We want to build a column robot for plants that still empty sacks by hand: feed mills, mineral blenders, small chemical works. It takes sacks off a pallet, slits them, shakes them out into its own hopper and drops the empty bags in a bin. We'd sell about 40 a year, as a mid-priced machine, so cost matters but downtime matters more. The control cabinet, fence and conveyor are separate.

Sacks weigh 10 to 50 kg and run from 550 x 300 x 100 to 800 x 500 x 200 mm, paper or woven plastic, filled with free-flowing powder or granules. Stacks are up to 1.6 m high and 1.2 x 1.4 m in plan, and it must clear them down to the pallet boards. I need at least 60 sacks an hour. Most customers have 3.4 m of headroom. Arm and gripper must stay within 2.8 m of the column's axis. Robot and hopper together may weigh 1.2 t at most, because some floors are suspended slabs. The conveyor needs 220 mm free under the hopper's outlet.

The site gives 380 V three-phase, with 7.5 kW for the robot's drives, and air at 6 to 8 bar. Other tools must fit the arm later, so keep our usual tool face: six M10 threads on a 125 mm circle, an 80 mm recess and 10 mm dowels. It's dusty, and nothing that the product slides over may rust. If power or air fails, neither arm nor sack may come down. Customers' fitters will service it with ordinary tools.

## Design

**What the sacks ask for**

1. **Load cases.** I allow 43 kg for the gripper, 45 kg for the forearm and 106 kg for carriage and inner arm. With a 50 kg sack the lift carries 244 kg, or 2.4 kN. At full reach the tilt on the column's bearing is (93 x 2.2 + 45 x 1.75 + 106 x 0.8) x 9.81 = 3.6 kN m. I allow 300 N for cutting drag.

2. **Reach: 2,200 mm to the wrist.** The arms are 1,400 and 800 mm long. With the elbow folded to 135° the wrist comes in to 1.01 m. If the nearest row lies there, the farthest sack centre of a 1.2 x 1.4 m stack, set with its long side across, is 1.96 m out. The hopper asks for more: drawing an 800 mm sack straight through takes 2.11 m.

**Keeping gravity off the arm's motors**

3. **Slew, elbow and wrist all turn about upright axes, and one lift does the raising.** A shoulder that pitches would have to hold about 3.6 kN m all day. Here bearings take the tilt, and those motors only accelerate and cut.

4. **A chain lifts the carriage.** A 32 mm ball screw with 20 mm lead would turn at 1,800 rpm for 0.6 m/s. At about 2.2 m long, whirling limits it to about 850 rpm. A double roller chain has no such limit. A 3 kW motor and 15:1 worm gearbox drive its 25-tooth sprocket.

5. **A 59 kg counterweight runs inside the column.** It keeps the chain in its teeth as it wears, and cuts the load to 1.8 kN. Balancing all 194 kg of arm would need a weight 1.7 m long at the same section. With 1.8 m of travel that doesn't fit a 2.47 m column.

6. **Drives against needs.**
   - Slew: 9.55 N m x 159 x 0.85 = 1,290 N m. Cutting takes 300 N x 2.11 m = 630 N m.
   - Lift: 14.3 N m x 15 x 0.84 / 0.0507 m = 3.55 kN, against 1.8 kN.
   - Elbow: 7.16 N m x 121 x 0.8 = 690 N m. Cutting takes 240 N m.
   - Wrist: the reducer is rated at 167 N m. A cut 100 mm off centre takes 30 N m.

   Cycloidal reducers with built-in bearings carry the joints. The slew's size takes about 8.8 kN m of tilt, to be confirmed with its supplier.

**A column that stays straight**

7. **Sections are chosen for stiffness.** The column is a 250 x 350 x 6 mm tube. With the carriage at the top, 3.6 kN m bends it by 0.3 mrad, or about 0.7 mm at the wrist. The inner arm (140 x 160 x 6) and forearm (100 x 90 x 5) see less than 20 MPa at rest.

8. **The rail seats are cast, not milled.** Welding leaves the column about 1 mm out, and truing 2.28 m of seat needs a very large mill. Steel-filled epoxy, 3 mm thick, is poured against a ground master instead. The four guide blocks stand 270 mm apart in height. The arm's moment of about 3 kN m puts 5.6 kN on each, against 50 kN.

**Holding a bag that is being cut open**

9. **Needles hold the sack.** Suction leaks through woven cloth and is lost once the bag is slit. Side clamps find no gap in a tight stack. Two rows of five 12 mm needles swing in until they lie 5° off level, where cloth can't slide off. With a 50 kg sack hanging at the very points, each row needs 38 N m. Its 50 mm cylinder gives about 40 N m at 6 bar, less 1 bar for friction.

10. **The blade stays still and the sack moves.** A cutter on the arm would add mass and a drive at full reach. A fixed blade in the hopper needs neither, and unbolts for grinding.

11. **Only the gripper's frame shakes.** It hinges 150 mm from the wrist's axis and rocks 8°. Sack and frame, 80 kg, need 118 N m. The 63 mm cylinder pulls 1.4 kN on 285 mm, or 400 N m. A stripper plate then pushes the bag 33 mm past the open points.

**Hopper and gate**

12. **The hopper is 1,500 x 1,580 mm, in 304 sheet.** Its walls slope at 38 to 40° down to a 115 mm window. A sliding gate opens 150 mm, and a felt ring seals and wipes it. The chute ends 255 mm above the floor.

**How 40 a year are made**

13. No part repays a mould or a pattern.
    - Plates and sheets are laser-cut and, where needed, folded, and long members are sawn from hollow section. Most of both are welded.
    - The slew and elbow reducers' seats get their final size after stress relief, because welding moves them. The wrist's drum has a solid neck instead, which keeps the weld away from its bore.
    - Robot structure is painted S235. Hopper and gripper weldments are 304, the gripper's bearing blocks are aluminium, and blade and needles are hardened 17-4PH.
    - Round parts such as the elbow's drum, flanges, shafts and needles are turned.
    - Motors, reducers, gearbox, rails, chain, cylinders, valves and the gate's actuator are bought.

**Leads through four moving joints**

14. Cables and the air tube rise through the slew's 52 mm bore. They are tied below and above it, so the twist spreads over some 650 mm. A drag chain takes the arm's leads to the carriage, two posts arch those of wrist and gripper over the elbow motor, and a free loop takes the gripper's across the wrist.

**Assembly**

1. Anchor the pedestal; fit slew reducer, turntable and motor.
2. Cast the rail seats; fit rails, blocks and counterweight rods, and under 3.4 m of roof the counterweight too; stand the column up.
3. Cast the block seats, screw on the carriage and park it on its lower buffer.
4. Hang the counterweight on its rest screw, or take out its packing if it is already in; fit head plate, gearbox, sprocket and motor; pin the chain and fit its guard.
5. Fit elbow, forearm and wrist, and grease them.
6. Screw the gripper's yoke to the tool face; build and leak-test its frame on a bench, then hang it from the yoke.
7. Fit leads, drag chain and bellows; set the hopper; zero slew, elbow and wrist with a 6 mm pin.

**Service**

- The slew motor comes out through a 190 x 420 mm hatch.
- The chain is renewed with the carriage parked and the weight on its rest screw.
- Old slew grease drains by a plug outside the pedestal.

**Check against the brief**

The model that follows has neither the narrower frame with its shorter needles and their locking drive, nor the rail clamps, nor the cure for the hopper's corners asked for here, and it can't be released before they are in it.

- 50 kg sack: met at rest by the drive and bearing figures above. The needles' cylinders have little to spare at 6 bar, and shaking at 0.05 g uses it up. The shorter needles asked for under sack sizes need at most 245 N x 0.1 m = 25 N m a row; holding a full sack while it is shaken is to be tested with them. The chain also hangs 3.0 kN on the worm gearbox's output shaft, and 8.2 kN at peak; whether its bearings take that overhung load is to be confirmed with the supplier.
- Sack sizes: missed for the smallest, else to be tested. The needle rows stand 320 mm apart, so on 300 mm sacks they go down at the joints and may tear a neighbour. Open, they reach 155 mm below their shafts, so on 100 mm sacks they may also stab the sack beneath or strike the pallet's boards. The rows must stand well under 300 mm apart and the needles reach less than 100 mm, which takes a narrower frame and a test of their hold on 500 mm sacks. The needles' cylinders, 265 mm from pin to pin, don't fit across such a frame, so their drive has to be worked out anew.
- Stack: met for height and reach. The points travel from 35 to 1,835 mm above the floor.
- 60 sacks an hour: to be tested. Four full lift strokes take 12 s and 360° of slewing 6 s, which leaves 42 s.
- Headroom: met, 3.02 m at the lift motor. Lowering the counterweight into the standing column takes about 3.4 m plus a hoist. Under 3.4 m of roof the weight therefore goes in while the column still lies down, locked by its rest screw and packed with timber until the column stands. The two lifting lugs then carry about 330 kg. That is 1.6 kN each, 55 mm out, which bends them to less than 30 MPa. They sit at 1.83 m and the centre of mass at 1.62 m, so the column can't turn over. But that centre also lies about 90 mm in front of them, so left free the column leans some 23°. A rope that draws its foot forward with 3.2 kN x 0.09 m / 1.58 m = 180 N holds it plumb until it is screwed down. Passing over the slew motor lifts its top from 2.75 to 3.01 m, which leaves about 0.4 m for sling and hoist; if they need more, the motor goes in later through its hatch.
- Radius: met, 2.53 m at the gripper's corners and 2.67 m with the largest sack, of 2.8 m allowed.
- Mass: 930 kg is the design figure. Adding up the pieces gives nearer 1,040 kg. Both pass the 1,200 kg limit; to be weighed.
- Outlet: met, 255 mm against 220 mm.
- Supply: met in steady running. The lift takes 1.8 kN x 0.6 m/s / 0.84 = 1.3 kW, the slew 630 N m x 1.05 rad/s / 0.85 = 0.8 kW, elbow and wrist 0.6 kW. The four drives total 7.5 kW at their shafts; losses, the gate's 90 W and the 24 V supply come on top. What they draw when accelerating together has to be worked out, and limited in the drives. The cylinders are sized at 6 bar.
- Tool face: met, with six M10 threads on 125 mm, an 80 mm recess and two 10 mm dowels.
- Rust: met for hopper, gate and chute, which are 304, and for blade and needles, which are hardened 17-4PH with stainless screws and nuts. Hardened 420 can stain if it is left wet. 17-4PH resists rust about as well as 304 but dulls sooner.
- Dust: to be tested. A bellows covers the rails above the carriage; below it they are bare, and the blocks' wipers have to keep the dust out. Feed and some chemical dusts can explode, and no motor, valve or sensor here is specified for that; the buyer must name the zone before release.
- Power or air lost: met by design for the arm, to be proved; not shown for the sack. The lift's brake holds 20 N m x 15 / 0.0507 m = 5.9 kN, and check valves keep the needles shut, but only until air leaks: a full sack takes 38 / 40 x 5 = 4.8 bar of the 6 they trap. The needles' new drive must lock without air. A broken chain isn't caught, and that is missed. It is rated at 31 kN and sees 7.6 kN at peak. The carriage needs a spring-closed clamp on each rail. Whenever the fence is opened they must shut as soon as the lift has stopped, and together hold 3.6 kN without the chain, half as much again as the full 2.4 kN. To be worked out are which clamps fit the 158 mm between the guide blocks, and how their air gets through the slew's bore and the drag chain.
- Service with ordinary tools: to be tested with a fitter.
- Downtime: not shown. The lives of blade, needles, chain and felt, and the time to change each, have to be worked out.
- Mid price: not costed.

Trade-offs I accept, but for those marked open:

- The hopper's corners slope at only 30°, so sticky powder will hang there, and so may free-flowing powder, much of which rests at 30 to 40°. Open: the corners must be made steeper or get a vibrator.
- The lift may go right down only when the arm is slewed clear of the hopper.
- The chute is open below, so the hopper must stand inside the fence. Open: the buyer has yet to confirm that.
- The felt ring is a wear part.

design.py (build123d, millimetres) builds the pieces and their assembly, and ends with product, the parts list, where each made piece names the folder of its shop programs. Part 1 of 4:

FILE: design.py
"""Column robot that takes sacks off a pallet, slits them and shakes them out, with its hopper."""

import math
from collections import namedtuple
from functools import cache

from build123d import *


PITCH = {3: 0.5, 4: 0.7, 5: 0.8, 6: 1, 8: 1.25, 10: 1.5, 12: 1.75, 16: 2, 20: 2.5}  # ISO 261 coarse
CORE = {3: 2.5, 4: 3.3, 5: 4.2, 6: 5, 8: 6.8, 10: 8.5, 12: 10.2, 16: 14}
CLEAR = {3: 3.4, 4: 4.5, 5: 5.5, 6: 6.6, 8: 9, 10: 11, 12: 13.5, 16: 17.5, 20: 24}  # ISO 273
SPOT = {4: 8, 5: 10, 6: 11, 8: 15, 10: 18, 12: 20, 16: 26}  # DIN 974 counterbores
LEAD_IN, SEAL_LEAD = 0.5, (1.1, 3)  # at 45 degrees on turned edges; 20 degrees where an O-ring or a seal's lip goes on
FIRST, LAST = 1, -1  # the end of a turned step that has the seal's lead-in
edge_break = 0.5  # at 45 degrees, on the cut edges that a hand or a lead meets; pieces up to 300 long are tumbled instead
skim = 0.4  # left on a short, round seat until its weldment is stress-relieved
stock = 3  # milled off the seats of the column's foot and the gripper's frame, which welding pulls 1 out of true
seat_grip, journal_grip, dowel_grip = 0.02, 0.01, 0.02  # N7 seats and m5 journals for ball bearings; holes reamed under size for m6 dowels
dowel_play, index_d = 0.1, 6  # each turning axis is zeroed on a pin that is pushed through two index holes
UP = (Align.CENTER, Align.CENTER, Align.MIN)
DOWN = (Align.CENTER, Align.CENTER, Align.MAX)
ON_X = (Align.CENTER, Align.MIN)
X, Y, Z = Vector(1, 0, 0), Vector(0, 1, 0), Vector(0, 0, 1)
MIDDLE = [(0, 0)]


def polar(radius, degrees):
    return radius * math.cos(math.radians(degrees)), radius * math.sin(math.radians(degrees))


def circle_of(count, diameter, start=0, centre=(0, 0)):
    spots = [polar(diameter / 2, start + 360 * k / count) for k in range(count)]
    return [(centre[0] + x, centre[1] + y) for x, y in spots]


def both(size, middle=0):
    return middle - size, middle + size


def grid(xs, ys):
    return [(x, y) for x in xs for y in ys]


def hat(width, height, foot, t):
    """Centre line of a sheet folded to a hat."""
    half = [(width / 2, height), (width / 2, t / 2), (width / 2 + foot, t / 2)]
    return [(-x, y) for x, y in half[::-1]] + half


def facing(normal, across):
    """Places on faces that look one way: local z is the normal, and on upright faces local y is up."""
    return lambda x=0, y=0, z=0: Plane((x, y, z), across, normal).location


top, under, beneath = facing(Z, X), facing(-Z, X), facing(-Z, -X)  # under keeps x, and beneath keeps y
front, back, right, left = facing(-Y, X), facing(Y, -X), facing(X, Y), facing(-X, -Y)

# ---- Axes
reach, inner_reach = 2200, 1400
elbow_y, wrist_y = -inner_reach, -reach
slew_range, elbow_range, wrist_range, pallet_slew = 170, 135, 360, -35
lift_down, lift_up = 1300, 500  # from the needles' points 35 above the floor to the folded bellows
shake_range, needle_range, strip_stroke, gate_stroke = 8, 85, 200, 150  # shut, the needles lie 5 degrees off level, where cloth can't slide

# ---- Servo motors with brakes, and the faces of the 130 and 80 mm frames
Servo = namedtuple("Servo", "frame flange body cap_d cap pilot pilot_h pcd screw shaft shaft_l hub seal_d seal_w brake_d brake_l")
elbow_servo = Servo(130, 14, 185, 90, 55, 110, 5, 145, 8, 22, 57, 45, 62, 8, 92, 40)  # the slew pinion's teeth pass clear through the seal
slew_servo = elbow_servo._replace(body=200, shaft_l=55)  # its shaft ends inside the pinion, whose floor keeps the grease out
lift_servo = elbow_servo._replace(body=235, cap=45)
wrist_servo = Servo(80, 10, 145, 76, 36, 70, 3, 90, 5, 19, 35, 32, 45, 7, 60, 30)
motor_key, seal_floor, plug_out, plug_down, plug_gap = 6, 26, 14, 65, 15
set_screw_z, brake_end = -12.5, 10  # each seal opens toward the grease, and lies wholly below the set screw's hole

# ---- Cycloidal reducers of the RV-200C, RV-80E and RV-20E sizes
Reducer = namedtuple("Reducer", "output body flange pilot length lip flange_z seat_z carrier race race_w pcd screw count out_pcd out_screw out_count centre ratio play")
slew_rv = Reducer(260, 330, 368, 310, 95, 12, 45, 70, 246, 290, 18, 340, 12, 12, 210, 16, 8, 100, 1499 / 43, 0.2)
elbow_rv = Reducer(160, 188, 222, 190, 84, 8, 25, 45, 140, 172, 14, 206, 8, 16, 115, 10, 8, 60, 121, 0.12)
wrist_rv = Reducer(105, 123, 145, 124, 65, 8, 20, 35, 90, 112, 10, 135, 6, 16, 60, 8, 6, 40, 81, 0.1)
stem_d, stem_in, output_thread, spigot_h, slew_bolt_sunk = 18, 25, 18, 4, 24.5
grease_d, grease_pitch, grease_thread, grease_plug_l = 10, 1, 12, 8  # DIN 906 M10x1 plugs
# The spigot centres hub and tool flange, so their dowel only clocks them: a diamond pin, pressed in to its shoulder with its lands across the radius
diamond_d, diamond_head, diamond_hole, diamond_shank_d, diamond_shank = 8, 9.5, 10, 6, 8  # the floor of the reducer's hole keeps it from working out
diamond_play, diamond_land, diamond_angle = 0.02, 1.5, 60  # the lands leave 0.05 each way along the radius
drain = under(z=spigot_h + 2)  # in the middle of the elbow's and the wrist's output
gear_module, pinion_teeth, centre_teeth, gear_w, gear_gap = 2, 18, 82, 18, 2
gear_journal, gear_shoulder, gear_bearing_w = 80, 86, 10  # the centre gear runs in two 6816 bearings, 80 x 100 x 10
slew_motor_y = gear_module * (pinion_teeth + centre_teeth) / 2

# ---- Pedestal
foot_size, foot_corner, foot_t = 860, 200, 20
anchors = grid(both(375), both(215)) + grid(both(215), both(375))  # for the site's M20 anchors
pedestal, wall_t, wall_h, port_w, port_h = 620, 12, 55, 170, 45  # the lowered carriage swings clear of the terminal box
rib_from, rib_to = 70, math.sqrt(2) * (pedestal / 2 - wall_t) - wall_t / 2  # welded under the deck, and into the walls' corners
deck_size, deck_t, deck_recess, deck_seal_z = 610, 25, 5, 8
deck_z = foot_t + wall_h
deck_top = deck_z + deck_t
slew_z = deck_top - deck_recess
deck_eyes = grid(both(260), both(130))  # M12, for lifting eyes
slew_bolts = circle_of(slew_rv.out_count, slew_rv.out_pcd, 22.5)
sleeve_d, sleeve_bore, sleeve_fit, sleeve_collar, sleeve_collar_h, sleeve_z, sleeve_seal = 60, 52, 62, 68, 4, 80, 80
sump_d, sump_h = 130, 3  # old grease leaves the reducer's bore by this sump, and by a pipe through the wall
sump_z, pipe_d, pipe_wall, pipe_r = slew_z - sump_h, 14, 2.5, 28
pipe_x, pipe_z, pipe_end = 54, 36, pedestal / 2 + 20
pipe_path = [(pipe_x, sump_z - 1), (pipe_x, pipe_z), (pipe_end, pipe_z)]
tie_bar, tie_bar_t, tie_bar_holes = (140, 30), 6, grid(range(15, 140, 22), (0,))  # the leads are tied to one in the port and one in the column
slew_index = [(0, 222)]
box_w, box_d, box_h, box_t, box_lip = 260, 110, 180, 2, 22
box_y = pedestal / 2
box_path = [(-(box_w - box_t) / 2, box_d), (-(box_w - box_t) / 2, box_t / 2), ((box_w - box_t) / 2, box_t / 2), ((box_w - box_t) / 2, box_d)]
box_front_t, gasket_t, gasket_squeeze, spacer_d = 4, 3, 1, 8
box_opening, lid_size = (box_w - 2 * box_lip, box_h - 2 * box_lip), (box_w - 8, box_h - 8)
lid_screws = grid(both(box_w / 2 - 12), both(box_h / 2 - 12))
socket_z, socket_cut, socket_screws, air_z = 110, (35, 82), grid(both(16), both(51.5)), 26  # size 16B bulkhead housings
board_size, board_t, board_z, board_off = (120, 70), 1.6, 115, 8
header_y, header_h = 19, 7
box_earth, earth_lug_t, earth_lug_l = (90, 100), 1, 20
board_screws = grid((0, *both(board_size[0] / 2 - 5)), both(board_size[1] / 2 - 5))

# ---- Turntable
table_z, table_h, table_d, table_rim, table_room = slew_z + slew_rv.seat_z, 85, 470, 25, 49
table_top = table_z + table_h
table_outside = [(384, table_h - table_rim), (table_d, table_h)]
gear_seat_top = table_room + gear_bearing_w
table_inside = [(slew_rv.pilot, table_room, FIRST), (slew_rv.centre - seat_grip, gear_seat_top), (slew_rv.centre - 8, gear_seat_top + 2), (sleeve_fit, table_h - sleeve_collar_h), (sleeve_collar + 1, table_h)]
sleeve_outside = [(sleeve_d, table_z + table_inside[2][1] - sleeve_z, FIRST), (sleeve_fit + 0.08, table_top - sleeve_collar_h - sleeve_z), (sleeve_collar, table_top - sleeve_z)]
sleeve_inside = [(sleeve_bore, table_top - sleeve_z)]
slew_ports = [Rot(0, 0, a) * right(table_outside[0][0] / 2, 0, table_room - 12) for a in (45, 225)]  # grease goes in at one and air out at the other
column_pcd = 420
column_bolts = [polar(column_pcd / 2, a) for a in (12, 42, 78, 102, 138, 168, 192, 222, 258, 282, 318, 348)]
column_dowels = circle_of(2, column_pcd)

# ---- Slew stop: a dog on the column's foot meets a buffer half a degree past each end
# Arm and sack bring 380 J at full speed: 35 kN over 22 of stroke, and 185 MPa in dog and post
stop_r, stop_z, slew_buffer = 420, table_top + 10, (80, 40, 12)  # a buffer's diameter, height and stud
dog_w, dog_t, dog_from, dog_l = 100, 25, 250, 210
tail_corners = [(150, -180), (360, -45), (360, 45), (150, 180)]
gusset_l, gusset_h, gusset_t = 150, 185, 15
stop_post_corners = [(pedestal / 2, foot_t), (foot_size / 2, foot_t), (foot_size / 2, 130), (stop_r + 52, 200), (stop_r + 52, stop_z + 45), (stop_r - 48, stop_z + 45),
                     (stop_r - 48, foot_t + gusset_h), (pedestal / 2, deck_z)]

# ---- Column
column_w, column_d, column_wall, column_r = 250, 350, 6, 15
column_foot_t, flange_t, head_t, head_top = 25, 12, 12, 2762
column_z = table_top - stock + column_foot_t
head_z = head_top - head_t
column_l = head_z - flange_t - column_z
foot_ledge, foot_seat_x = 85, table_d / 2 + 5  # the ledge carries the counterweight's rods
column_base_l = 480  # the mill takes no more than the foot end, which is butt-welded on
face_w, face_t = 270, 12
face_y = -column_d / 2 - face_t
plug_d, plug_welds = 20, grid(both(64), range(610, 2600, 65))  # these hold the plate flat; a seam down each edge, behind the rail, carries the arm
seam_w, seam_zs = 20, (600, 2600)  # a slot down the middle of the face, stitch-welded to the tube
lug_t, lug_base, lug_out, lug_r, lug_hole, lug_y, lug_z = 15, 90, 55, 30, 32, 10, 1830
flange_w, flange_back, head_w, head_front = 330, 210, 370, -272
top_gusset, top_gusset_t, top_gusset_y = (35, 50), 8, 150
head_bolts = [(-147, -150), (-147, 20), (-147, 190), (147, 20), (147, 190)]
hatch, hatch_z, hatch_lap, hatch_t = (190, 420), 510, 18, 2  # the slew motor comes out through it
hatch_screws = grid(both(hatch[0] / 2 + hatch_lap / 2), both(hatch[1] / 2 + hatch_lap / 2))
duct_w, duct_h, duct_wall, duct_y, duct_z, duct_l = 80, 30, 2, 120, 485, 2200
duct_screws, duct_ports, duct_port_d = range(40, duct_l, 530), (810, 870), 40  # the motor's plugs pass the grommets
duct_slot = (15, CLEAR[5])  # the trunking's slots take up the scatter of the column's holes, and the PVC's growth
harness_y, harness_z, harness_d, tie_bar_y, tie_bar_z = 0, 1560, 40, -15, 690  # the leads rise behind the counterweight

# ---- Size 35 profile rails and their blocks
# The mill can't take the welded column and arm, which are 1 out of true once they are straightened. So their seats are cast on, in steel-filled epoxy against
# a ground, waxed master: the rails' square to the column's foot, the blocks' parallel to the elbow's axis
rail_x, rail_w, rail_h, rail_pitch, rail_count, rail_end, rail_floor = 113, 34, 29, 80, 29, 20, 17
rail_z, rail_l = 440, (rail_count - 1) * rail_pitch + 2 * rail_end
rail_holes = [rail_end + k * rail_pitch for k in range(rail_count)]
block_w, block_l, block_h, block_zs = 70, 112, 55, (1840, 2110)
block_holes = grid(both(25), both(25))
bed_t, bed_lip, block_seat_l = 3, 2, 80  # the lips locate the rails
rail_seat_y = face_y - bed_t
carriage_y = rail_seat_y - block_h - bed_t

# ---- Carriage and inner arm
carriage_w, carriage_h, carriage_t, carriage_z = 300, 400, 20, 1780
carriage_front, carriage_top = carriage_y - carriage_t, carriage_z + carriage_h
carriage_screws = [(x + u, z + v) for x, z in grid(both(rail_x), block_zs) for u, v in block_holes]
arm_w, arm_h, arm_wall, arm_r, arm_z = 140, 160, 6, 10, 2070
saddle_span = 260  # the mill copes a short end, which is butt-welded on
arm_l = carriage_front - elbow_y - saddle_span
rib_t, rib_tip, ledge_d, web_d = 10, 20, 95, 170
knee_z = block_zs[0] + rib_t / 2
knee_h, knee_foot, knee_head, knee_lap = arm_z - arm_h / 2 - knee_z, 88, 175, 0.8
knee_slope, knee_l = math.degrees(math.atan2(knee_head - knee_foot, knee_h)), 160
tab_l, tab_h, tab_t, tab_z = 90, 45, 10, 2105
tab_screws = grid((carriage_w / 2 + tab_l - 12,), both(11, tab_z))
anchor_xs, anchor_t, anchor_h, anchor_z = (-70, 35), 50, 50, 2100
anchor_screws = grid((-45, 22), both(13))
stop_w, stop_t, stop_l, lift_stop_x, lift_buffer = 50, 25, 50, -49, (40, 30, 8)  # the carriage also parks on the lower buffer
lift_stop_zs = (anchor_z - anchor_h / 2 - lift_down, anchor_z + anchor_h / 2 + lift_up)
# Both limit sensors ride on the carriage's left edge, so no lead lies in the counterweight's shaft; each meets its dog a braking distance before the buffer
sensor_d, sensor_l, sensor_gap, sensor_lead, sensor_plug, sensor_plug_on = 12, 60, 2, 50, (15, 40), 10
sensor_ys, sensor_z, sensor_tab_t, sensor_tab_end, sensor_tie_y = (-140, -108), 2110, 6, -88, -235
limit_dog = (20, 12, 80)
sensor_x = -column_w / 2 - limit_dog[1] - sensor_gap
limit_dog_zs = (sensor_z - lift_down + sensor_lead - limit_dog[2], sensor_z + lift_up - sensor_lead)

# ---- Lift drive: an NMRV 090 worm gearbox, and an ISO 606 08B-2 chain from the carriage over its sprocket to a counterweight in the column
worm_ratio, worm_centres, gearbox_x, gearbox_w, gearbox_hub, gearbox_half, gearbox_crown, gearbox_face, gearbox_bore = 15, 90, 105, 130, 140, 103, 135, 155, 35
gearbox_feet = grid(both(50), both(70))
chain_pitch, chain_plate, chain_roller, chain_pin, chain_w, lane_x, lane_w = 12.7, 11.8, 8.51, 4.45, 31, 6.96, 7.75
sprocket_teeth, sprocket_tip, sprocket_bore, sprocket_from, sprocket_to = 25, 106, 30, -22, 16
sprocket_r, chain_feed = chain_pitch / 2 / math.sin(math.pi / sprocket_teeth), sprocket_teeth * chain_pitch / 360
chain_out, front_pitches, back_pitches = 29, 54, 108.5
chain_y = face_y - chain_out
sprocket_y, sprocket_z = chain_y + sprocket_r, head_top + gearbox_half
bolt_d, bolt_head, bolt_l = 12, 24, 100  # an anchor bolt at each end, on the chain's own connecting pin
weight_y, weight_pin_z = sprocket_y + sprocket_r, sprocket_z - back_pitches * chain_pitch
weight_w, weight_h, weight_t, weight_thread = 180, 520, 80, 40  # 59 kg: it keeps the chain in the teeth as it wears, and takes a third of the arm's weight
weight_top = weight_pin_z - bolt_head - bolt_l + weight_thread
# The chain is fitted and renewed with the carriage parked on its lower buffer: the weight's pin then stands 25 above the head plate, under the guard,
# and the weight rests on a screw that goes in through the column's left side. In use that screw is stowed in the head plate
rest_d, rest_l, rest_thread, rest_back, rest_stowed = 12, 60, 30, 24, (-60, 100)
rest_y, rest_z = weight_y + rest_back, weight_top + lift_down - weight_h / 2
weight_rod_d, weight_rod_l, weight_rods = 16, head_top - 2 - column_z, grid(both(104), (weight_y,))
shoe_size, shoe_t, shoe_hole, shoe_screws = (226, 60), 12, 36, grid(both(60), (0,))
shoe_pin, shoe_thread = 10, 13  # ISO 7379 shoulder screws seat on the steel, and leave the acetal unsqueezed
shaft_x, shaft_l, end_washer = sprocket_from + 1, 194, (45, 5)
shaft_outside = [(sprocket_bore - 0.02, sprocket_to - shaft_x), (42, gearbox_x - gearbox_hub / 2 - shaft_x), (gearbox_bore - 0.02, shaft_l)]
shaft_keys = [(8, 7, 32, 4, 18), (10, 8, 70, 5, gearbox_x - shaft_x)]  # DIN 6885: width, height, length, depth, middle
guard_x, guard_w, guard_l, guard_h, guard_foot, guard_t, guard_r = -42, 74, 140, 168, 26, 2, 16
guard_path = hat(guard_l, guard_h, guard_foot, guard_t)
guard_radii = [guard_t, guard_r, guard_r, guard_t]
guard_screws = grid(both(22, guard_w / 2), both(guard_l / 2 + 17))

# ---- Bellows and drag chain
bellows_w, bellows_front, bellows_fold, bellows_folds, bellows_frame = 320, head_front, 26, 42, 3  # 2,180 of cloth for 1,860 drawn out
bellows_l = head_z - carriage_top - 2 * bellows_frame
bellows_ears, bellows_lip_screws = grid(both(173), (-225,)), grid(both(110), (-12,))
drag_y, drag_w, drag_h, drag_wall, drag_pitch, drag_r = -135, 60, 26, 1.5, 40, 100
drag_x, drag_loop_z, drag_fixed_z, drag_end = 200, 1130, 1440, (335, 2055)
end_link_t, end_link_l, end_link_screws = 8, 100, grid((0,), both(11, tab_z - drag_end[1]))
link_stud, link_stud_y = 8, -12  # the chain snaps on to its end links
bracket_t, bracket_leg, bracket_end = 6, 36, 14
carrier_y, holder_y = both(drag_w / 2 + end_link_t + bracket_t / 2, drag_y)
carrier_x, carrier_foot, holder_x = drag_end[0] - bracket_leg, carriage_front - bracket_t / 2, column_w / 2 + bracket_t / 2
carrier_path = [(tab_screws[0][0] - bracket_end, carrier_foot), (carrier_x, carrier_foot), (carrier_x, carrier_y), (drag_end[0] + bracket_end, carrier_y)]
holder_path = [(holder_x, holder_y + bracket_leg + bracket_end), (holder_x, holder_y), (drag_x + bracket_end, holder_y)]
holder_z = drag_fixed_z + tab_z - drag_end[1]
holder_screws = grid((holder_y + bracket_leg,), both(11, holder_z))

# ---- Elbow and wrist: a drum round each reducer, closed by the motor's flange
# The elbow's seats are milled after welding; the wrist drum has a solid neck, which keeps the weld away from its bore
Drum = namedtuple("Drum", "d z height sunk bore recess rim spigot pcd screw count plug_pcd")
elbow_drum = Drum(260, 1985, 170, 0, 214, 246, 15, 15, 229, 6, 8, 176)
wrist_drum = Drum(170, 1867, 113, -5, 124, 156, 12, 18, 141, 5, 6, 100)
elbow_z, wrist_z = elbow_drum.z + elbow_drum.sunk, wrist_drum.z + wrist_drum.sunk
elbow_top, wrist_top = elbow_drum.z + elbow_drum.height, wrist_drum.z + wrist_drum.height
ring_cord, ring_depth, ring_groove = 3, 2.4, 4
elbow_inside = [(elbow_rv.flange + 4, elbow_z + elbow_rv.seat_z - elbow_drum.z), (elbow_rv.pilot, 90, FIRST), (elbow_drum.bore, elbow_drum.height - elbow_drum.rim, LAST), (elbow_drum.recess, elbow_drum.height)]
wrist_inside = [(wrist_rv.flange + 4, wrist_z + wrist_rv.seat_z - wrist_drum.z), (wrist_drum.bore, wrist_drum.height - wrist_drum.rim, FIRST, LAST), (wrist_drum.recess, wrist_drum.height)]
hub_d, hub_h, hub_bore, hub_web, hub_cover_t = 165, 117, 140, 20, 3
hub_z = elbow_z - hub_h
hub_outside = [(hub_d, hub_h), (elbow_rv.centre - 0.03, hub_h + spigot_h)]
hub_inside = [(hub_bore, hub_h - hub_web), (30, hub_h + spigot_h)]
hub_cover_screws = circle_of(4, (hub_d + hub_bore) / 2, 45)
forearm_w, forearm_h, forearm_wall, forearm_r, forearm_z = 100, 90, 5, 8, 1920
wrist_neck, wrist_blend, wrist_slope_y, wrist_slope_h = 125, 100, 80, 11
forearm_l, forearm_top = reach - inner_reach - wrist_neck, forearm_z + forearm_h / 2
post_w, post_t, tie_hole = 36, 10, 6
arm_post, elbow_post, lead_post = (40, elbow_y + 138, 235), (0, elbow_y - 164, 465), (36, wrist_y + wrist_neck + post_w / 2, 135)  # x, y, height
stay_l, stay_h = 135, 42
elbow_index_z, wrist_index = forearm_top + 85, [(0, 81)]  # the elbow's pin goes through the lowest hole of its post
elbow_stop, elbow_dog, stop_lug_t = elbow_range + 2, (25, 22), 20  # a dog at the foot of the elbow post meets a buffer under the inner arm
pad_size, pad_r, pad_floor = (38, 18, 45), 150, 12  # takes the 90 J of forearm and sack in 20 of stroke
pad_seats = [Rot(0, 0, way * elbow_stop) * side(way * (post_w / 2 + pad_size[2]), -pad_r, stop_lug_t / 2) for way, side in ((1, left), (-1, right))]
tool_h, tool_recess = 20, 10  # tool face: six M10 on 125, an 80 H7 recess, 10 mm dowels
tool_z = wrist_z - tool_h
tool_outside = [(145, tool_h), (wrist_rv.centre - 0.03, tool_h + spigot_h)]
tool_inside = [(80, tool_recess), (25, tool_h + spigot_h)]
tool_bolts, tool_dowels = circle_of(6, 125, 30), circle_of(2, 125)

# ---- Gripper, about the wrist axis
yoke_t, yoke_w, yoke_end, yoke_nose = 10, 180, 175, 42
yoke_z, yoke_clip = tool_z - yoke_t, (100, -79)
clip_bore, clip_t, clip_w, clip_reach, clip_screw = 16, 2, 12, 17, 5  # the wrist's loop hangs between two P-clips, one on the motor's flange and one on top of the yoke
drum_clip = (wrist_drum.pcd / 2, 0)
hinge_x, hinge_z, hinge_d, hinge_y, hanger_w, hanger_t = 150, 1662, 16, 70, 40, 20
frame_l, frame_tube, frame_wall, frame_top, frame_deck_t, needle_y = 500, 40, 2, 1632, 6, 160
frame_deck_top = frame_top + frame_deck_t
frame_window, frame_windows = (120, 62), [(-150, -102), (0, -102), (0, 102), (150, 102)]
pillow_l, pillow_t, pillow_foot, pillow_r, pillow_screws = 84, 20, 14, 21, grid(both(32), (0,))
bush_d, bush_w, bush_proud = 30, 14, 0.5  # GE 16 spherical plain bearings, which line themselves up with the shaft
pillow_y = hinge_y - hanger_t / 2 - pillow_t / 2 - 1
hinge_shaft_l, clip_land = 2 * hinge_y + hanger_t + 10, 3
stop_x, stop_bar, level_pad, pad_gap, tie_d, tie_z = -80, 16, (32, 6), 4, 14, 1800
upper_pad = (20, level_pad[1])  # the shake cylinder comes down beside it
drop_l, drop_slot, drop_slot_x, pad_grip = 60, (20, 12), stop_x - 3, 0.2  # a shoulder screw through the deck carries a pad just past each end of the shake, which catches the frame if a pin lets go
sack_sensor_x, sack_sensor_z = 228, frame_top - 28  # it looks down past the stripper's end
leg_t, leg_z, needle_z = 20, 1508, 1490
leg_seat_l = 64  # the blocks' seats are milled in the welded frame, in one set-up
frame_tube_l = frame_l - 2 * (leg_t - stock)
bearing_block, bearing_block_t, bearing_block_screws = (50, 105), 15, grid(both(12), (27, 68))
seat_spare, seat_play = 0.5, 0.02  # the outer rings slide in H7 seats, with end float
needle_shaft_d, needle_flat, needle_flat_l = 25, 10, 24
needle_shaft_outside = [(15 + journal_grip, 12), (19, 14), (needle_shaft_d, frame_l + 10), (19, frame_l + 12), (15 + journal_grip, frame_l + 24)]  # 6002 bearings
needle_pitch, needle_d, needle_l, needle_taper, needle_thread, needle_top = 105, 12, 165, 90, 32, 10
needle_profile = [(needle_d / 2 - 1, 0), (needle_d / 2, 1), (needle_d / 2, needle_l - needle_taper), (1.8, needle_l - 6), (0.3, needle_l)]
needle_xs = [k * needle_pitch for k in range(-2, 3)]
spanner_af, spanner_l, spanner_z = 10, 12, 44  # flats to screw a needle in and hold it against its lock nut
lever_x, lever_l, eye_t, eye_r, pin_d, fork_w, fork_gap = 1.5 * needle_pitch, 55, 10, 12, 12, 28, 12
eye_bore, bush_grip = 14, 0.04  # a PTFE-lined bush in each cylinder's eye
lever_tip = Vector(lever_x, needle_y - polar(lever_l, needle_range / 2)[1], needle_z + polar(lever_l, needle_range / 2)[0])
grip_pivot, grip_bore, grip_stroke, hanger_rib = Vector(lever_x, -140, 1565), 50, 75, 30
grip_l = (lever_tip - grip_pivot).length
shake_x, eye_h, shake_bore, shake_stroke, rod_d = -135, 22, 63, 40, 20
shake_z, shake_l = frame_deck_top + eye_h, yoke_z - frame_deck_top - 2 * eye_h
pin_outside = [(18, 3), (pin_d - 0.05, 3 + fork_w + 4)]
guide_y, guide_body, guide_tower, guide_rod, guide_plate = 34, (42, 94, 190), (24, 35), (12, 275), 12
guide_barrel = (32, strip_stroke + 40 - guide_body[2])  # the barrel's end stands up between the rods
guide_top, strip_bore, guide_screws, mount_screws, mount_t = frame_top + 78, 25, grid(both(14), both(15)), grid(both(20), (-31, -9)), 6
stripper_size, stripper_t, stripper_z = (420, 270), 4, guide_top - guide_body[2] - 2 - guide_plate  # from above the shut needles to 33 past the open ones' points
stripper_slot, stripper_slot_xs, lever_notch = (110, 40), (*both(150), *both(stop_x)), (24, 20)
shake_w, shake_body, shake_piston, shake_ports = 77, (21, 104), (32, 22), (30, 95)  # the piston runs from cushion to cushion, so its thrust never bends the deck
grip_d, grip_body, grip_piston, grip_ports, guide_ports = 56, (24, 200), (62, 25), (50, 175), (-98, -170)
port_d, port_pitch, port_l, port_valve_h = 9.7, 0.907, 6, 26  # G1/8 ports for throttles and check valves
valve_y, valve_z, valve_pitch, shelf_t = 125, 1712, 23, 6
valve_screws = grid(both(41, valve_y), (valve_z + 12,))

# ---- Hopper, about its outlet
hopper_at, hopper_turn = (865, -1890), -2  # an 800 sack is drawn straight over the blade within 2,110 of the column
hopper_x, hopper_y, hopper_z = 750, 790, 1030
stand_tube, stand_rail_h, stand_wall, stand_r, stand_foot, stand_foot_t, brace, brace_z = 60, 50, 2, 4, 110, 6, 40, 370
stand_anchors = circle_of(2, stand_foot + 6, 45)
stand_legs = grid(both(hopper_x - stand_tube / 2), both(hopper_y - stand_tube / 2))
rim_h, rim_t, cone_t = 105, 3, 2  # the sides are longer than the brake: flat sheets welded at the hips
neck, neck_wall, neck_z, neck_h = 220, 5, 495, 40
throat = neck / 2 - neck_wall
cone_z, cone_top, spout_z = neck_z + neck_h + 2.7, hopper_z - stand_r, neck_z + 1.6  # the sheets run on through the neck to the gate
cone_x, cone_y = hopper_x - stand_tube - 1.3, hopper_y - stand_tube - 1.3
bar_t, bar_h, bar_z = 8, 88, 972
blade_x, blade_w, blade_z, blade_shoulder, blade_h, blade_t, blade_bevel = -335, 165, 985, 75, 210, 3, 20
blade_bolts, spare_holes = grid(both(50), (20, 50)), grid((-470, -438), (1005, 1035))
blade_corners = [(-blade_w / 2, 0), (blade_w / 2, 0), (blade_w / 2, blade_shoulder), (0, blade_h), (-blade_w / 2, blade_shoulder)]
blade_edges = [blade_corners[2:4], blade_corners[3:5]]
gate_from, gate_to, gate_top_t, gate_window, gate_w, gate_t, gate_shut = -515, 155, 5, 115, 220, 6, (-130, 85)
channel_h, channel_w, channel_t, slide_bar, slide_from = 80, 35, 4, 12, -440
felt_size, felt_t, felt_squeeze = 150, 3, 0.8  # seals and wipes the gate round the window
channel_top = neck_z - gate_top_t
channel_z, gate_z = channel_top - channel_h, channel_top - felt_t + felt_squeeze - gate_t
gate_bolts = grid((-485, -132, 0, 132), both(gate_w / 2 + 20))
chute, chute_wall, chute_z, cross_t = 140, 3, 255, 5  # its bore is wider than the window all round
ram_z, ram_plate_t, ram_tube, ram_screws, ram_lug = 450, 8, 36, grid(both(32), both(22)), (40, 46, 8)
switch_size, switch_y, switch_xs = (36, 76, 35), -97, both(gate_stroke / 2, -330)
switch_screws = grid((0,), both(22))
magnet, finger_w = (10, 5), 30  # a finger of the gate carries the magnet from switch to switch
magnet_at, gate_earth, ram_stud = (switch_xs[1], finger_w / 2 - gate_w / 2), (-455, -45), 24
ram_reach, gate_middle = gate_shut[0] - gate_from, (gate_from + gate_to) / 2


# ---- Features
def holes(face, points, d, depth):
    with Locations(*[face * Pos(*p) for p in points]):
        Cylinder(d / 2, depth, align=DOWN, mode=Mode.SUBTRACT)


def tapped(face, points, d, depth):
    """Blind threads, drilled three pitches deeper."""
    holes(face, points, d, depth)
    holes(face, points, CORE[d], depth + 3 * PITCH[d])


def counterbored(face, points, d, depth):
    holes(face, points, CLEAR[d], depth)
    holes(face, points, SPOT[d], d + 0.5)


def countersunk(face, points, d, depth):
    holes(face, points, CLEAR[d], depth)
    with Locations(*[face * Pos(*p) for p in points]):
        Cone(d / 2, 1.12 * d, 0.62 * d, align=DOWN, mode=Mode.SUBTRACT)


def index_holes(face, points, depth=10):
    """Blind, with the drill's point."""
    holes(face, points, index_d, depth)
    with Locations(*[face * Pos(*p, -depth) for p in points]):
        Cone(0.1, index_d / 2, 0.29 * index_d, align=DOWN, mode=Mode.SUBTRACT)


def seated(face, points, d, depth):
    """Bores for bearings, bushes, seals and pilots, with a lead-in."""
    holes(face, points, d, depth)
    with Locations(*[face * Pos(*p) for p in points]):
        Cone(d / 2, d / 2 + LEAD_IN, LEAD_IN, align=DOWN, mode=Mode.SUBTRACT)


def boss(face, points, d, height):
    with Locations(*[face * Pos(*p) for p in points]):
        Cylinder(d / 2, height, align=UP)


def grease_ports(face, points, depth):
    holes(face, points, grease_d, grease_thread)
    holes(face, points, grease_d - grease_pitch, depth)


def block(xs, ys, zs, mode=Mode.ADD):
    with Locations((sum(xs) / 2, sum(ys) / 2, sum(zs) / 2)):
        Box(abs(xs[1] - xs[0]), abs(ys[1] - ys[0]), abs(zs[1] - zs[0]), mode=mode)


def outer_edges(part):
    return ShapeList(edge for face in part.faces().filter_by(Plane.XY) for edge in face.outer_wire().edges())


def break_edges(edges):
    """Those of these edges that lie in a plate's two faces."""
    chamfer(edges.filter_by(Plane.XY), edge_break)


def groove(d, bottom, z, width):
    with BuildSketch(Plane.XZ) as cut:
        with Locations((bottom / 2, z)):
            Rectangle((d - bottom) / 2 + 1, width, align=(Align.MIN, Align.MIN))
    revolve(cut.sketch, Axis.Z, mode=Mode.SUBTRACT)


def contour(steps, way, edge=LEAD_IN):
    """(radius, z) along steps of (diameter, z it reaches), with lead-ins; way is 1 outside and -1 in a bore."""
    points = []
    for k, (d, end, *sealed) in enumerate(steps):
        for z, into, other in ((steps[k - 1][1] if k else 0, FIRST, k - 1), (end, LAST, k + 1)):
            proud = d and (not 0 <= other < len(steps) or way * (d - steps[other][0]) > 3 * edge)
            rise, length = SEAL_LEAD if into in sealed else (edge, edge)
            points += [(d / 2 - way * rise, z), (d / 2, z + into * length)][::into] if proud else [(d / 2, z)]
    return points


def half_section(outside, inside=None, edge=LEAD_IN):
    with BuildSketch(Plane.XZ) as section:
        Polygon(*contour(outside, 1, edge), *contour(inside or [(0, outside[-1][1])], -1, edge)[::-1], align=None)
    return section.sketch


def outline(corners, radius=0):
    with BuildSketch() as shape:
        turn = sum(a[0] * b[1] - a[1] * b[0] for a, b in zip(corners, corners[1:] + corners[:1]))
        Polygon(*corners[:: 1 if turn > 0 else -1], align=None)
        if radius:
            fillet(shape.vertices(), radius)
    return shape.sketch


def bent_strip(path, t, radii):
    """Section of sheet bent along a centre line; radii are the inner ones."""
    with BuildSketch() as strip:
        with BuildLine():
            FilletPolyline(*path, radius=[r + t / 2 for r in radii])
        trace(line_width=t)
    return strip.sketch


def hollow_section(w, h, wall, r):
    with BuildSketch() as section:
        RectangleRounded(w, h, r)
        RectangleRounded(w - 2 * wall, h - 2 * wall, r - wall, mode=Mode.SUBTRACT)
    return section.sketch


def eye_outline(base, height, r):
    """A lug that stands on the x axis and ends round its hole."""
    lean = math.degrees(math.atan2(base / 2, height) - math.asin(r / math.hypot(base / 2, height)))
    x, y = polar(r, lean)
    with BuildSketch() as lug:
        Polygon((-base / 2, 0), (base / 2, 0), (x, height + y), (-x, height + y), align=None)
        with Locations((0, height)):
            Circle(r)
    return lug.sketch


def toothed(count, flank):
    """A wheel from one flank: (radius, degrees from the tooth's middle) at root, pitch and tip."""
    teeth = [[polar(r, 360 * k / count + side * a) for side in (-1, 1) for r, a in flank[::-side]] for k in range(count)]
    with BuildSketch() as wheel:
        with BuildLine():
            for tooth, following in zip(teeth, teeth[1:] + teeth[:1]):
                ThreePointArc(*tooth[:3])
                Line(*tooth[2:4])
                ThreePointArc(*tooth[3:])
                Line(tooth[-1], following[0])
        make_face()
    return wheel.sketch


def spur_gear(teeth):
    pitch_r, pressure = gear_module * teeth / 2, math.radians(20)
    involute = lambda r: math.tan(a := math.acos(min(pitch_r * math.cos(pressure) / r, 1))) - a
    half = lambda r: math.degrees((math.pi / 2 - 0.12) / teeth + involute(pitch_r) - involute(r))
    return toothed(teeth, [(r, half(r)) for r in (pitch_r - 1.25 * gear_module, pitch_r, pitch_r + gear_module)])


def plate(w, h, t, align=Align.CENTER):
    with BuildPart() as part:
        with BuildSketch():
            Rectangle(w, h, align=align)
        extrude(amount=t)
    return part.part


def tube(w, h, wall, r, length):
    with BuildPart() as part:
        extrude(hollow_section(w, h, wall, r), length)
    return part.part


# ---- Standard parts
HEAD = {3: (5.5, 2.5), 4: (7, 3), 5: (8.5, 4), 6: (10, 5), 8: (13, 6), 10: (16, 8), 12: (18, 10), 16: (24, 14)}  # across, key
HEXAGON = {4: (7, 2.8, 3.2), 6: (10, 4, 5.2), 8: (13, 5.3, 6.8), 10: (16, 6.4, 8.4), 12: (18, 7.5, 10.8), 16: (24, 10, 14.8)}  # flats, head, nut
BEARINGS = {6002: (15, 20.4, 32, 9)}  # bore, inner ring, outside, width


def hexagon(flats, z, height, mode=Mode.ADD):
    with BuildSketch(Plane.XY.offset(z)) as shape:
        RegularPolygon(flats / 2, 6, major_radius=False)
    extrude(shape.sketch, height, mode=mode)


@cache
def cap_screw(d, length):
    with BuildPart() as part:
        Cylinder(HEAD[d][0] / 2, d, align=UP)
        Cylinder(d / 2, length, align=DOWN)
        hexagon(HEAD[d][1], d, -0.55 * d, Mode.SUBTRACT)
    return part.part


@cache
def button_screw(d, length):
    with BuildPart() as part:
        Cone(0.95 * d, 0.5 * d, 0.55 * d, align=UP)
        Cylinder(d / 2, length, align=DOWN)
        hexagon(0.6 * d, 0.55 * d, -0.35 * d, Mode.SUBTRACT)
    return part.part


@cache
def sunk_screw(d, length):
    with BuildPart() as part:
        Cone(d / 2, 1.12 * d, 0.62 * d, align=DOWN)
        Cylinder(d / 2, length, align=DOWN)
        hexagon(0.63 * d, 0, -0.4 * d, Mode.SUBTRACT)
    return part.part


@cache
def set_screw(d, length):
    with BuildPart() as part:
        Cylinder(d / 2, length, align=DOWN)
        hexagon(d / 2, 0, -0.4 * length, Mode.SUBTRACT)
    return part.part


@cache
def hex_bolt(d, length):
    with BuildPart() as part:
        hexagon(HEXAGON[d][0], 0, HEXAGON[d][1])
        Cylinder(d / 2, length, align=DOWN)
    return part.part


@cache
def nut(d, height=None):
    with BuildPart() as part:
        hexagon(HEXAGON[d][0], 0, height or HEXAGON[d][2])
        Cylinder(d / 2, 3 * d, mode=Mode.SUBTRACT)
    return part.part


@cache
def lock_nut(d):
    flats, _, height = HEXAGON[d]
    with BuildPart() as part:
        hexagon(flats, 0, height)
        with Locations((0, 0, height)):
            Cone(0.47 * flats, 0.4 * flats, 0.3 * d, align=UP)
        Cylinder(d / 2, 3 * d, mode=Mode.SUBTRACT)
    return part.part


@cache
def ring(bore, outside, width):
    with BuildPart() as part:
        with BuildSketch():
            Circle(outside / 2)
            Circle(bore / 2, mode=Mode.SUBTRACT)
        extrude(amount=width)
    return part.part


def inner_ring(size):
    bore, between, _, width = BEARINGS[size]
    return ring(bore, between, width)


def outer_ring(size):
    _, between, outside, width = BEARINGS[size]
    return ring(between + 0.06, outside, width)


@cache
def dowel(d, length):
    with BuildPart() as part:
        revolve(half_section([(d, length)], edge=d / 10), Axis.Z)
    return part.part


@cache
def make_diamond_pin():
    """The round shank lies below z = 0; the head bears on two lands, toward +y and -y."""
    slope = math.tan(math.radians(diamond_angle / 2))
    tip = (math.sqrt(diamond_d**2 - diamond_land**2) + diamond_land / slope) / 2
    with BuildPart() as part:
        Cylinder((diamond_d - diamond_play) / 2, diamond_head, align=UP)
        Cylinder(diamond_shank_d / 2, diamond_shank, align=DOWN)
        chamfer([part.edges().sort_by(Axis.Z)[k] for k in (0, -1)], diamond_d / 10)
        with BuildSketch():
            Circle(diamond_d)
            Polygon((tip * slope, 0), (0, tip), (-tip * slope, 0), (0, -tip), align=None, mode=Mode.SUBTRACT)
        extrude(amount=diamond_head, mode=Mode.SUBTRACT)
    return part.part


@cache
def plain_round(d, length):
    with BuildPart() as part:
        Cylinder(d / 2, length, align=UP)
    return part.part


@cache
def make_earth_lug():
    with BuildPart() as part:
        with BuildSketch():
            Circle(6)
            Rectangle(6, earth_lug_l, align=(Align.CENTER, Align.MAX))
            Circle(3.2, mode=Mode.SUBTRACT)
        extrude(amount=earth_lug_t)
        block(both(3), (-earth_lug_l, 8 - earth_lug_l), (0, 6))
    return part.part


@cache
def e_clip(bore, outside, t):
    with BuildPart() as part:
        with BuildSketch():
            Circle(outside / 2)
            Circle(bore / 2, mode=Mode.SUBTRACT)
            Rectangle(outside, 0.85 * bore, align=(Align.MIN, Align.CENTER), mode=Mode.SUBTRACT)
        extrude(amount=t)
    return part.part


@cache
def o_ring(bore):
    with BuildPart() as part:
        Torus((bore + ring_cord) / 2, ring_cord / 2)
    return part.part


@cache
def lip_seal(shaft, outside, width):
    """Its back lies on z = 0; the lip and the open side are toward +z."""
    r = shaft / 2
    lip = [(outside / 2 - 2, width), (outside / 2 - 2, 2), (r + 3, 2), (r + 2.5, width - 1), (r + 0.8, width - 1), (r, width - 2), (r, width - 3), (r + 1.5, 0)]
    with BuildPart() as part:
        revolve(outline(contour([(outside, width)], 1, 0.3) + lip).rotate(Axis.X, 90), Axis.Z)
    return part.part


def parallel_key(width, height, length):
    with BuildPart() as part:
        with BuildSketch():
            SlotOverall(length, width)
        extrude(amount=height)
    return part.part


@cache
def grommet(hole, wall):
    with BuildPart() as part:
        revolve(half_section([(hole + 6, 2), (hole, 2 + wall), (hole + 6, 4 + wall)], [(hole - 5, 4 + wall)]), Axis.Z)
    return part.part


@cache
def make_buffer(d, height, stud):
    with BuildPart() as part:
        Cylinder(d / 2, height, align=UP)
        fillet(part.edges().sort_by(Axis.Z)[-1], 0.15 * d)
        Cylinder(stud / 2, stud, align=DOWN)
    return part.part


@cache
def make_level_pad(d, height):
    with BuildPart() as part:
        Cylinder(d / 2, height, align=UP)
        fillet(part.edges().sort_by(Axis.Z)[-1], round(d / 10))
        holes(under(), MIDDLE, shoe_pin - pad_grip, height)
    return part.part


@cache
def make_lead_clip():
    """About its screw; the leads run along y."""
    loop = front(clip_reach, -clip_w / 2, clip_bore / 2 + clip_t)
    with BuildPart() as part:
        block((-clip_w / 2, clip_reach), both(clip_w / 2), (0, clip_t))
        boss(loop * Pos(0, 0, -clip_w), MIDDLE, clip_bore + 2 * clip_t, clip_w)
        holes(loop, MIDDLE, clip_bore, clip_w)
        holes(under(), MIDDLE, CLEAR[clip_screw], clip_t)
    return part.part


@cache
def make_elbow_buffer():
    with BuildPart() as part:
        Box(*pad_size, align=UP)
        fillet(part.edges().filter_by(Axis.Y).group_by(Axis.Z)[-1], 4)
        holes(top(z=pad_size[2]), MIDDLE, CLEAR[6], pad_size[2])
        holes(top(z=pad_size[2]), MIDDLE, SPOT[6], pad_size[2] - pad_floor)
    return part.part


@cache
def make_port_valve():
    with BuildPart() as part:
        hexagon(14, 0, 5)
        boss(top(), MIDDLE, 13, port_valve_h)
        boss(under(), MIDDLE, port_d, port_l)
        holes(top(z=port_valve_h), MIDDLE, 4, port_valve_h + port_l)
    return part.part


# ---- Servo motors: the flange lies on z = 0, the shaft points down, the plugs are on +x
def motor_screws(s, centre=(0, 0)):
    return circle_of(4, s.pcd, 45, centre)


def motor_plug(s, side):
    """Where the power (1) or encoder (-1) lead leaves its plug."""
    return Vector(s.frame / 2 + plug_out, side * plug_gap, s.body - plug_down)


def make_motor(s):
    notch = s.frame / 2 - s.pcd / 2 / math.sqrt(2) + 1.25 * s.screw
    with BuildPart() as part:
        with BuildSketch():
            RectangleRounded(s.frame, s.frame, s.frame / 16)
        extrude(amount=s.body)
        with BuildSketch(Plane.XY.offset(s.flange)):
            with GridLocations(s.frame, s.frame, 2, 2):
                RectangleRounded(2 * notch, 2 * notch, s.screw)
        extrude(amount=s.body, mode=Mode.SUBTRACT)
        with BuildSketch(Plane.XY.offset(2.5 * s.flange)):  # flutes along the stator
            with PolarLocations(s.frame / 2, 3, 90, 270):
                with GridLocations(1, s.frame / 6, 1, 3):
                    Rectangle(3, s.frame / 16)
        extrude(amount=s.body - 5.5 * s.flange, mode=Mode.SUBTRACT)
        boss(top(z=s.body), MIDDLE, s.cap_d, s.cap)
        fillet(part.edges().sort_by(Axis.Z)[-1], 6)
        boss(under(), MIDDLE, s.pilot - 0.04, s.pilot_h)
        for side in (1, -1):
            tip = motor_plug(s, side)
            block((s.frame / 2 - 1, tip.X + 11), both(11, tip.Y), (s.body - 32, s.body - 10))
            boss(top(*tip), MIDDLE, 20, plug_down - 32)
        holes(top(z=s.flange), motor_screws(s), CLEAR[s.screw], s.flange)
        holes(top(z=s.body + 5), MIDDLE, s.shaft + 0.06, s.body + 5 + s.pilot_h)
        holes(top(z=rotor_end(s) + 1), MIDDLE, s.frame / 2 + 1, rotor_end(s) + 1 - 2 * s.flange)
        holes(top(z=s.body + s.cap - 6), MIDDLE, s.cap_d - 10, s.cap - 10)
        holes(top(z=s.body - brake_end), MIDDLE, s.brake_d, s.brake_l)
    return part.part


def rotor_end(s):
    return s.body - brake_end - s.brake_l - 15


def make_rotor(s):
    with BuildPart() as part:
        boss(top(z=-s.shaft_l), MIDDLE, s.shaft, s.shaft_l + s.body + 20)
        boss(top(z=2 * s.flange + 0.1), MIDDLE, s.frame / 2, rotor_end(s) + 0.8 - 2 * s.flange)
        block((0, s.shaft / 2 + 2.5), both(motor_key / 2), (-32, -10))
    return part.part


def make_encoder(s):
    with BuildPart() as part:
        Cylinder(25, 22, align=UP)
        holes(under(), MIDDLE, s.shaft + 1, 17)
    return part.part


def make_brake(s):
    """Coil, disc and pressure plate, about the motor's flange."""
    steps = [(s.brake_d, s.brake_l - 14), (s.brake_d - 12, s.brake_l - 8), (s.brake_d, s.brake_l)]
    with BuildPart() as part:
        revolve(Pos(0, 0, s.body - brake_end - s.brake_l) * half_section(steps, [(s.shaft + 0.5, s.brake_l)]), Axis.Z)
    return part.part


def shaft_socket(face, s):
    """The keyed bore that takes a motor's shaft; face is the motor's flange."""
    holes(face, MIDDLE, s.shaft, s.shaft_l + 0.5)
    with Locations(face * Pos(s.shaft / 4 + 1.4, 0, -16.5)):
        Box(s.shaft / 2 + 2.8, motor_key, 33, mode=Mode.SUBTRACT)


def set_screw_place(s):
    return left(-s.shaft / 2 - 6, 0, set_screw_z)


def gear_hub(s, bottom):
    """The seal runs on it."""
    revolve(Pos(0, 0, bottom) * half_section([(s.hub, -bottom - s.pilot_h - 2, FIRST)]), Axis.Z)
    shaft_socket(top(), s)
    holes(left(-s.hub / 2, 0, set_screw_z), MIDDLE, 6, s.hub / 2)


def make_input_gear(s, length):
    with BuildPart() as part:
        boss(top(z=-length), MIDDLE, stem_d, length - s.shaft_l)
        gear_hub(s, -s.shaft_l - s.pilot_h - 3)
    return part.part


def make_slew_pinion():
    s, gear_z = slew_servo, slew_z + slew_rv.length + gear_gap - table_top
    with BuildPart() as part:
        with BuildSketch(Plane.XY.offset(gear_z)):
            add(spur_gear(pinion_teeth))
        extrude(amount=gear_w + 1)
        gear_hub(s, gear_z + gear_w + 1)
    return part.part


# ---- Cycloidal reducers: the output face lies on z = 0
def case_screws(r):
    return circle_of(r.count, r.pcd)


def output_screws(r):
    return circle_of(r.out_count, r.out_pcd, 180 / r.out_count)


def output_dowel(r):
    return [(r.out_pcd / 2, 0)]


def race_zs(r):
    return r.lip + 8, r.length - r.race_w - 2

def make_reducer_case(r):
    low, high = race_zs(r)
    with BuildPart() as part:
        boss(top(z=r.lip), MIDDLE, r.body, r.flange_z - r.lip)
        boss(top(z=r.flange_z), MIDDLE, r.flange, r.seat_z - r.flange_z)
        boss(top(z=r.seat_z), MIDDLE, r.pilot - r.play, r.length - r.seat_z)
        chamfer(part.edges().sort_by(Axis.Z)[-1], 1)
        holes(top(z=r.length), MIDDLE, r.carrier + 2, r.length)
        holes(top(z=low), MIDDLE, r.output + 1, low)
        for z in (low, high):
            holes(top(z=z + r.race_w), MIDDLE, r.race, r.race_w)
        holes(top(z=r.seat_z), case_screws(r), r.screw if r is slew_rv else CLEAR[r.screw], r.seat_z - r.flange_z)
        groove(r.pilot, r.pilot - 2 * ring_depth, r.seat_z + 4, ring_groove)
    return part.part


def make_reducer_output(r):
    low, high = race_zs(r)
    with BuildPart() as part:
        Cylinder((r.output - r.play) / 2, low - 0.05, align=UP)
        chamfer(part.edges().sort_by(Axis.Z)[0], 1)
        Cylinder(r.carrier / 2, r.length, align=UP)
        boss(top(z=low + r.race_w + 0.05), MIDDLE, r.carrier + 1.5, high - low - r.race_w - 0.1)
        if r is slew_rv:
            holes(top(z=r.length), MIDDLE, r.centre - 8, r.length)
            holes(top(z=r.length), MIDDLE, r.centre, gear_bearing_w)
            holes(top(z=r.length - 40), MIDDLE, r.centre + 12, 20)
            holes(top(z=r.length), slew_bolts, CLEAR[r.out_screw], r.length)
            holes(top(z=r.length), slew_bolts, SPOT[r.out_screw], slew_bolt_sunk)
        else:
            holes(under(), MIDDLE, r.centre, spigot_h + 2)
            holes(top(z=r.length), MIDDLE, stem_d + 0.2, stem_in + 2)
            holes(under(), output_screws(r), r.out_screw, output_thread)
            holes(under(), output_dowel(r), diamond_d, diamond_hole)
            grease_ports(drain, MIDDLE, r.length)
    return part.part


def main_bearing(r):
    return ring(r.carrier + 0.06, r.race, r.race_w)


def gear_bearing():
    return ring(gear_journal, slew_rv.centre, gear_bearing_w)


def make_centre_gear():
    upper = table_z + table_room - slew_z - slew_rv.length - gear_gap
    with BuildPart() as part:
        extrude(spur_gear(centre_teeth), gear_w)
        boss(top(z=0.05 - gear_gap), MIDDLE, gear_shoulder, gear_gap + upper - 0.1)
        revolve(Pos(0, 0, -60) * half_section([(gear_journal - 0.06, 60 + upper + gear_bearing_w)]), Axis.Z)
        boss(under(z=-40.05 - gear_gap), MIDDLE, slew_rv.centre + 10, 19.9)
        holes(top(z=upper + gear_bearing_w), MIDDLE, sleeve_d + 6, upper + gear_bearing_w + 62)
    return part.part


# ---- Pedestal
def make_foot_plate():
    with BuildPart() as part:
        with BuildSketch() as shape:
            Rectangle(foot_size, foot_size)
            chamfer(shape.vertices(), foot_corner)
        extrude(amount=foot_t)
        break_edges(part.edges())
        seated(top(z=foot_t), anchors, CLEAR[20], foot_t)
    return part.part


def make_pedestal_wall():
    with BuildPart() as part:
        add(plate(pedestal - wall_t, wall_h, wall_t, ON_X))
        break_edges(part.edges().group_by(Axis.Z)[-1].filter_by_position(Axis.Y, 1, wall_h + 1))
    return part.part


def make_drain_wall():
    with BuildPart() as part:
        add(make_pedestal_wall())
        holes(top(z=wall_t), [(-wall_t / 2, pipe_z - foot_t)], pipe_d, wall_t)
    return part.part


def make_port_wall():
    with BuildPart() as part:
        add(make_pedestal_wall())
        with BuildSketch():
            with Locations((-wall_t / 2, 0)):
                RectangleRounded(port_w, 2 * port_h - 4, 10)
        extrude(amount=wall_t, mode=Mode.SUBTRACT)
    return part.part


def make_pedestal_rib():
    return plate(rib_to - rib_from, wall_h, wall_t, Align.MIN)


def make_pedestal_deck():
    face, floor = top(z=deck_t), top(z=sump_z - deck_z)
    with BuildPart() as part:
        with BuildSketch():
            RectangleRounded(deck_size, deck_size, 4)
        extrude(amount=deck_t)
        break_edges(part.edges().group_by(Axis.Z)[-1])
        seated(face, MIDDLE, slew_rv.output, deck_recess)
        holes(face, MIDDLE, sump_d, deck_recess + sump_h)
        seated(floor, MIDDLE, sleeve_seal, sump_z - deck_z - deck_seal_z)
        holes(face, MIDDLE, sleeve_d + 4, deck_t)
        holes(face, [(pipe_x, 0)], pipe_d, deck_t)
        holes(face, slew_bolts, slew_rv.out_screw, deck_t)
        holes(face, deck_eyes, 12, deck_t)
        holes(face, slew_index, index_d, deck_t)
    return part.part


def make_drain_pipe():
    with BuildPart() as part:
        with BuildLine(Plane.XZ) as path:
            FilletPolyline(*pipe_path, radius=pipe_r)
        with BuildSketch(Plane(right(pipe_end, 0, pipe_z))):
            Circle(pipe_d / 2)
            Circle(pipe_d / 2 - pipe_wall, mode=Mode.SUBTRACT)
        sweep(path=path.line)
        holes(right(pipe_end, 0, pipe_z), MIDDLE, grease_d, grease_thread)
    return part.part


def make_stop_post():
    with BuildPart() as part:
        extrude(outline(stop_post_corners), dog_t)
        holes(top(z=dog_t), [(stop_r, stop_z)], slew_buffer[2], dog_t)
    return part.part


def make_stop_gusset():
    with BuildPart() as part:
        extrude(outline([(0, 0), (gusset_l, 0), (gusset_l, gusset_t), (gusset_t, gusset_h), (0, gusset_h)]), gusset_t)
    return part.part


@cache
def make_tie_bar():
    with BuildPart() as part:
        block((0, tie_bar[0]), both(tie_bar[1] / 2), (0, tie_bar_t))
        holes(top(z=tie_bar_t), tie_bar_holes, 8, tie_bar_t)
    return part.part


def make_terminal_box():
    with BuildPart() as part:
        extrude(bent_strip(box_path, box_t, [box_t] * 2), box_h)
        with BuildSketch(Plane.XZ):
            RectangleRounded(port_w, 2 * port_h, 10)
        extrude(amount=-box_t, mode=Mode.SUBTRACT)
        for side in (left(-box_w / 2, box_d / 2), right(box_w / 2, box_d / 2)):
            with BuildSketch(Plane(side * Pos(0, socket_z))):
                RectangleRounded(*socket_cut, 2)
            extrude(amount=-box_t, mode=Mode.SUBTRACT)
            holes(side * Pos(0, socket_z), socket_screws, CLEAR[4], box_t)
        holes(left(-box_w / 2, box_d / 2, air_z), MIDDLE, 16.5, box_t)
        holes(front(z=board_z), board_screws, 4.2, box_t)
        holes(back(y=box_t), [box_earth], 6, box_t)
    return part.part


def make_box_top():
    return plate(box_w, box_d + box_front_t, box_t, ON_X)


def make_box_front():
    with BuildPart() as part:
        with BuildSketch():
            Rectangle(box_w, box_h)
            RectangleRounded(*box_opening, 8, mode=Mode.SUBTRACT)
        extrude(amount=box_front_t)
        holes(top(z=box_front_t), lid_screws, 4, box_front_t)
    return part.part


def make_terminal_lid():
    with BuildPart() as part:
        with BuildSketch():
            RectangleRounded(*lid_size, 6)
        extrude(amount=box_t)
        holes(top(z=box_t), lid_screws, CLEAR[4], box_t)
    return part.part


def make_lid_gasket():
    with BuildPart() as part:
        with BuildSketch():
            RectangleRounded(*lid_size, 6)
            RectangleRounded(*box_opening, 8, mode=Mode.SUBTRACT)
        extrude(amount=gasket_t)
        holes(top(z=gasket_t), lid_screws, spacer_d, gasket_t)
    return part.part


@cache
def make_socket():
    with BuildPart() as part:
        with BuildSketch():
            RectangleRounded(43, 113, 4)
        extrude(amount=4)
        with BuildSketch():
            RectangleRounded(43, 92, 4)
        extrude(amount=28)
        with BuildSketch(Plane.XY.offset(28)):
            RectangleRounded(socket_cut[0], socket_cut[1], 2)
        extrude(amount=-14, mode=Mode.SUBTRACT)
        block((-20, -14), (20, 30), (14, 28))  # coding rib
        block(both(17), both(39), (-14, 0))
        holes(top(z=4), socket_screws, CLEAR[4], 4)
    return part.part


def make_air_inlet():
    with BuildPart() as part:
        hexagon(19, 0, 8)
        boss(top(), MIDDLE, 14, 20)
        boss(under(), MIDDLE, 16, 14)
        holes(top(z=20), MIDDLE, 8, 34)
    return part.part


@cache
def make_standoff():
    with BuildPart() as part:
        Cylinder(2.1, board_off + box_t, align=UP)
        holes(top(z=board_off + box_t), MIDDLE, 3, board_off + box_t)
    return part.part


def make_signal_board():
    with BuildPart() as part:
        with BuildSketch():
            Rectangle(*board_size)
        extrude(amount=board_t)
        holes(top(z=board_t), board_screws, 3.2, board_t)
    return part.part


# ---- Turntable
def make_turntable():
    s, face, motor = slew_servo, top(z=table_h), [(0, slew_motor_y)]
    with BuildPart() as part:
        revolve(half_section(table_outside, table_inside), Axis.Z)
        seated(face, motor, s.pilot, s.pilot_h + 1)
        seated(face * Pos(0, 0, -s.pilot_h - 1), motor, s.seal_d, seal_floor - s.pilot_h - 1)
        holes(face, motor, s.hub + 4, table_h)
        tapped(face, motor_screws(s, *motor), s.screw, 19)
        counterbored(face, case_screws(slew_rv), slew_rv.screw, table_h)
        holes(face, column_bolts, 16, table_rim)
        holes(face, column_dowels, 10 - dowel_grip, table_rim)
        holes(face, slew_index, index_d, table_rim)
        for port in slew_ports:
            grease_ports(port, MIDDLE, 40)
    return part.part


def make_cable_sleeve():
    with BuildPart() as part:
        revolve(half_section(sleeve_outside, sleeve_inside), Axis.Z)
    return part.part


def make_slew_dog():
    return plate(dog_w, dog_t, dog_l)


# ---- Column
def make_column_foot():
    with BuildPart() as part:
        with BuildSketch():
            Circle(table_d / 2)
            add(outline(tail_corners))
            with Locations((0, (foot_ledge - column_wall) / 2)):
                RectangleRounded(column_w - 2 * column_wall, column_d - column_wall - foot_ledge, column_r - column_wall, mode=Mode.SUBTRACT)
        extrude(amount=column_foot_t)
        break_edges(outer_edges(part).group_by(Axis.Z)[-1])
        block((dog_from, dog_from + dog_l), both((dog_t + 0.4) / 2), (0, column_foot_t), Mode.SUBTRACT)
        holes(top(z=column_foot_t), column_bolts, CLEAR[16], column_foot_t)
        seated(top(z=column_foot_t), column_dowels, 10 + dowel_play, column_foot_t)
        seated(top(z=column_foot_t), slew_index, index_d, column_foot_t)
        block((-table_d, foot_seat_x), both(table_d), (0, stock), Mode.SUBTRACT)
        countersunk(beneath(z=stock), weight_rods, 8, column_foot_t)
    return part.part


def make_column_base():
    flank, service = right(column_w / 2, 0, -column_z), back(0, column_d / 2, hatch_z - column_z)
    with BuildPart() as part:
        extrude(hollow_section(column_w, column_d, column_wall, column_r), column_base_l)
        with BuildSketch(Plane(service)):
            RectangleRounded(*hatch, 10)
        extrude(amount=-column_wall, mode=Mode.SUBTRACT)
        holes(service, hatch_screws, 5, column_wall)
        holes(flank, [(duct_y, duct_z + duct_screws[0])], 5, column_wall)
    return part.part


def make_column_tube():
    foot = column_z + column_base_l
    flank = right(column_w / 2, 0, -foot)
    with BuildPart() as part:
        extrude(hollow_section(column_w, column_d, column_wall, column_r), column_l - column_base_l)
        holes(left(-column_w / 2, rest_y, rest_z - foot), MIDDLE, CLEAR[rest_d], column_wall)
        holes(flank, grid((duct_y,), duct_ports), duct_port_d, column_wall)
        holes(flank, [(harness_y, harness_z)], harness_d, column_wall)
        holes(flank, [(duct_y, duct_z + z) for z in duct_screws[1:]], 5, column_wall)
        holes(flank, holder_screws, 6, column_wall)
    return part.part


def make_rail_plate():
    face = top(0, -column_z, face_t)
    with BuildPart() as part:
        with BuildSketch():
            Rectangle(face_w, column_l, align=ON_X)
            with Locations((0, sum(seam_zs) / 2 - column_z)):
                SlotOverall(seam_zs[1] - seam_zs[0], seam_w, rotation=90, mode=Mode.SUBTRACT)
        extrude(amount=face_t)
        flanks = part.edges().filter_by(lambda edge: abs(edge.center().X) > face_w / 4)
        break_edges(flanks + part.faces().sort_by(Axis.Z)[-1].inner_wires().edges())  # and the slot's mouth
        seated(face, plug_welds, plug_d, face_t)
        holes(face * Pos(0, rail_z), grid(both(rail_x), rail_holes), 8, face_t)
    return part.part
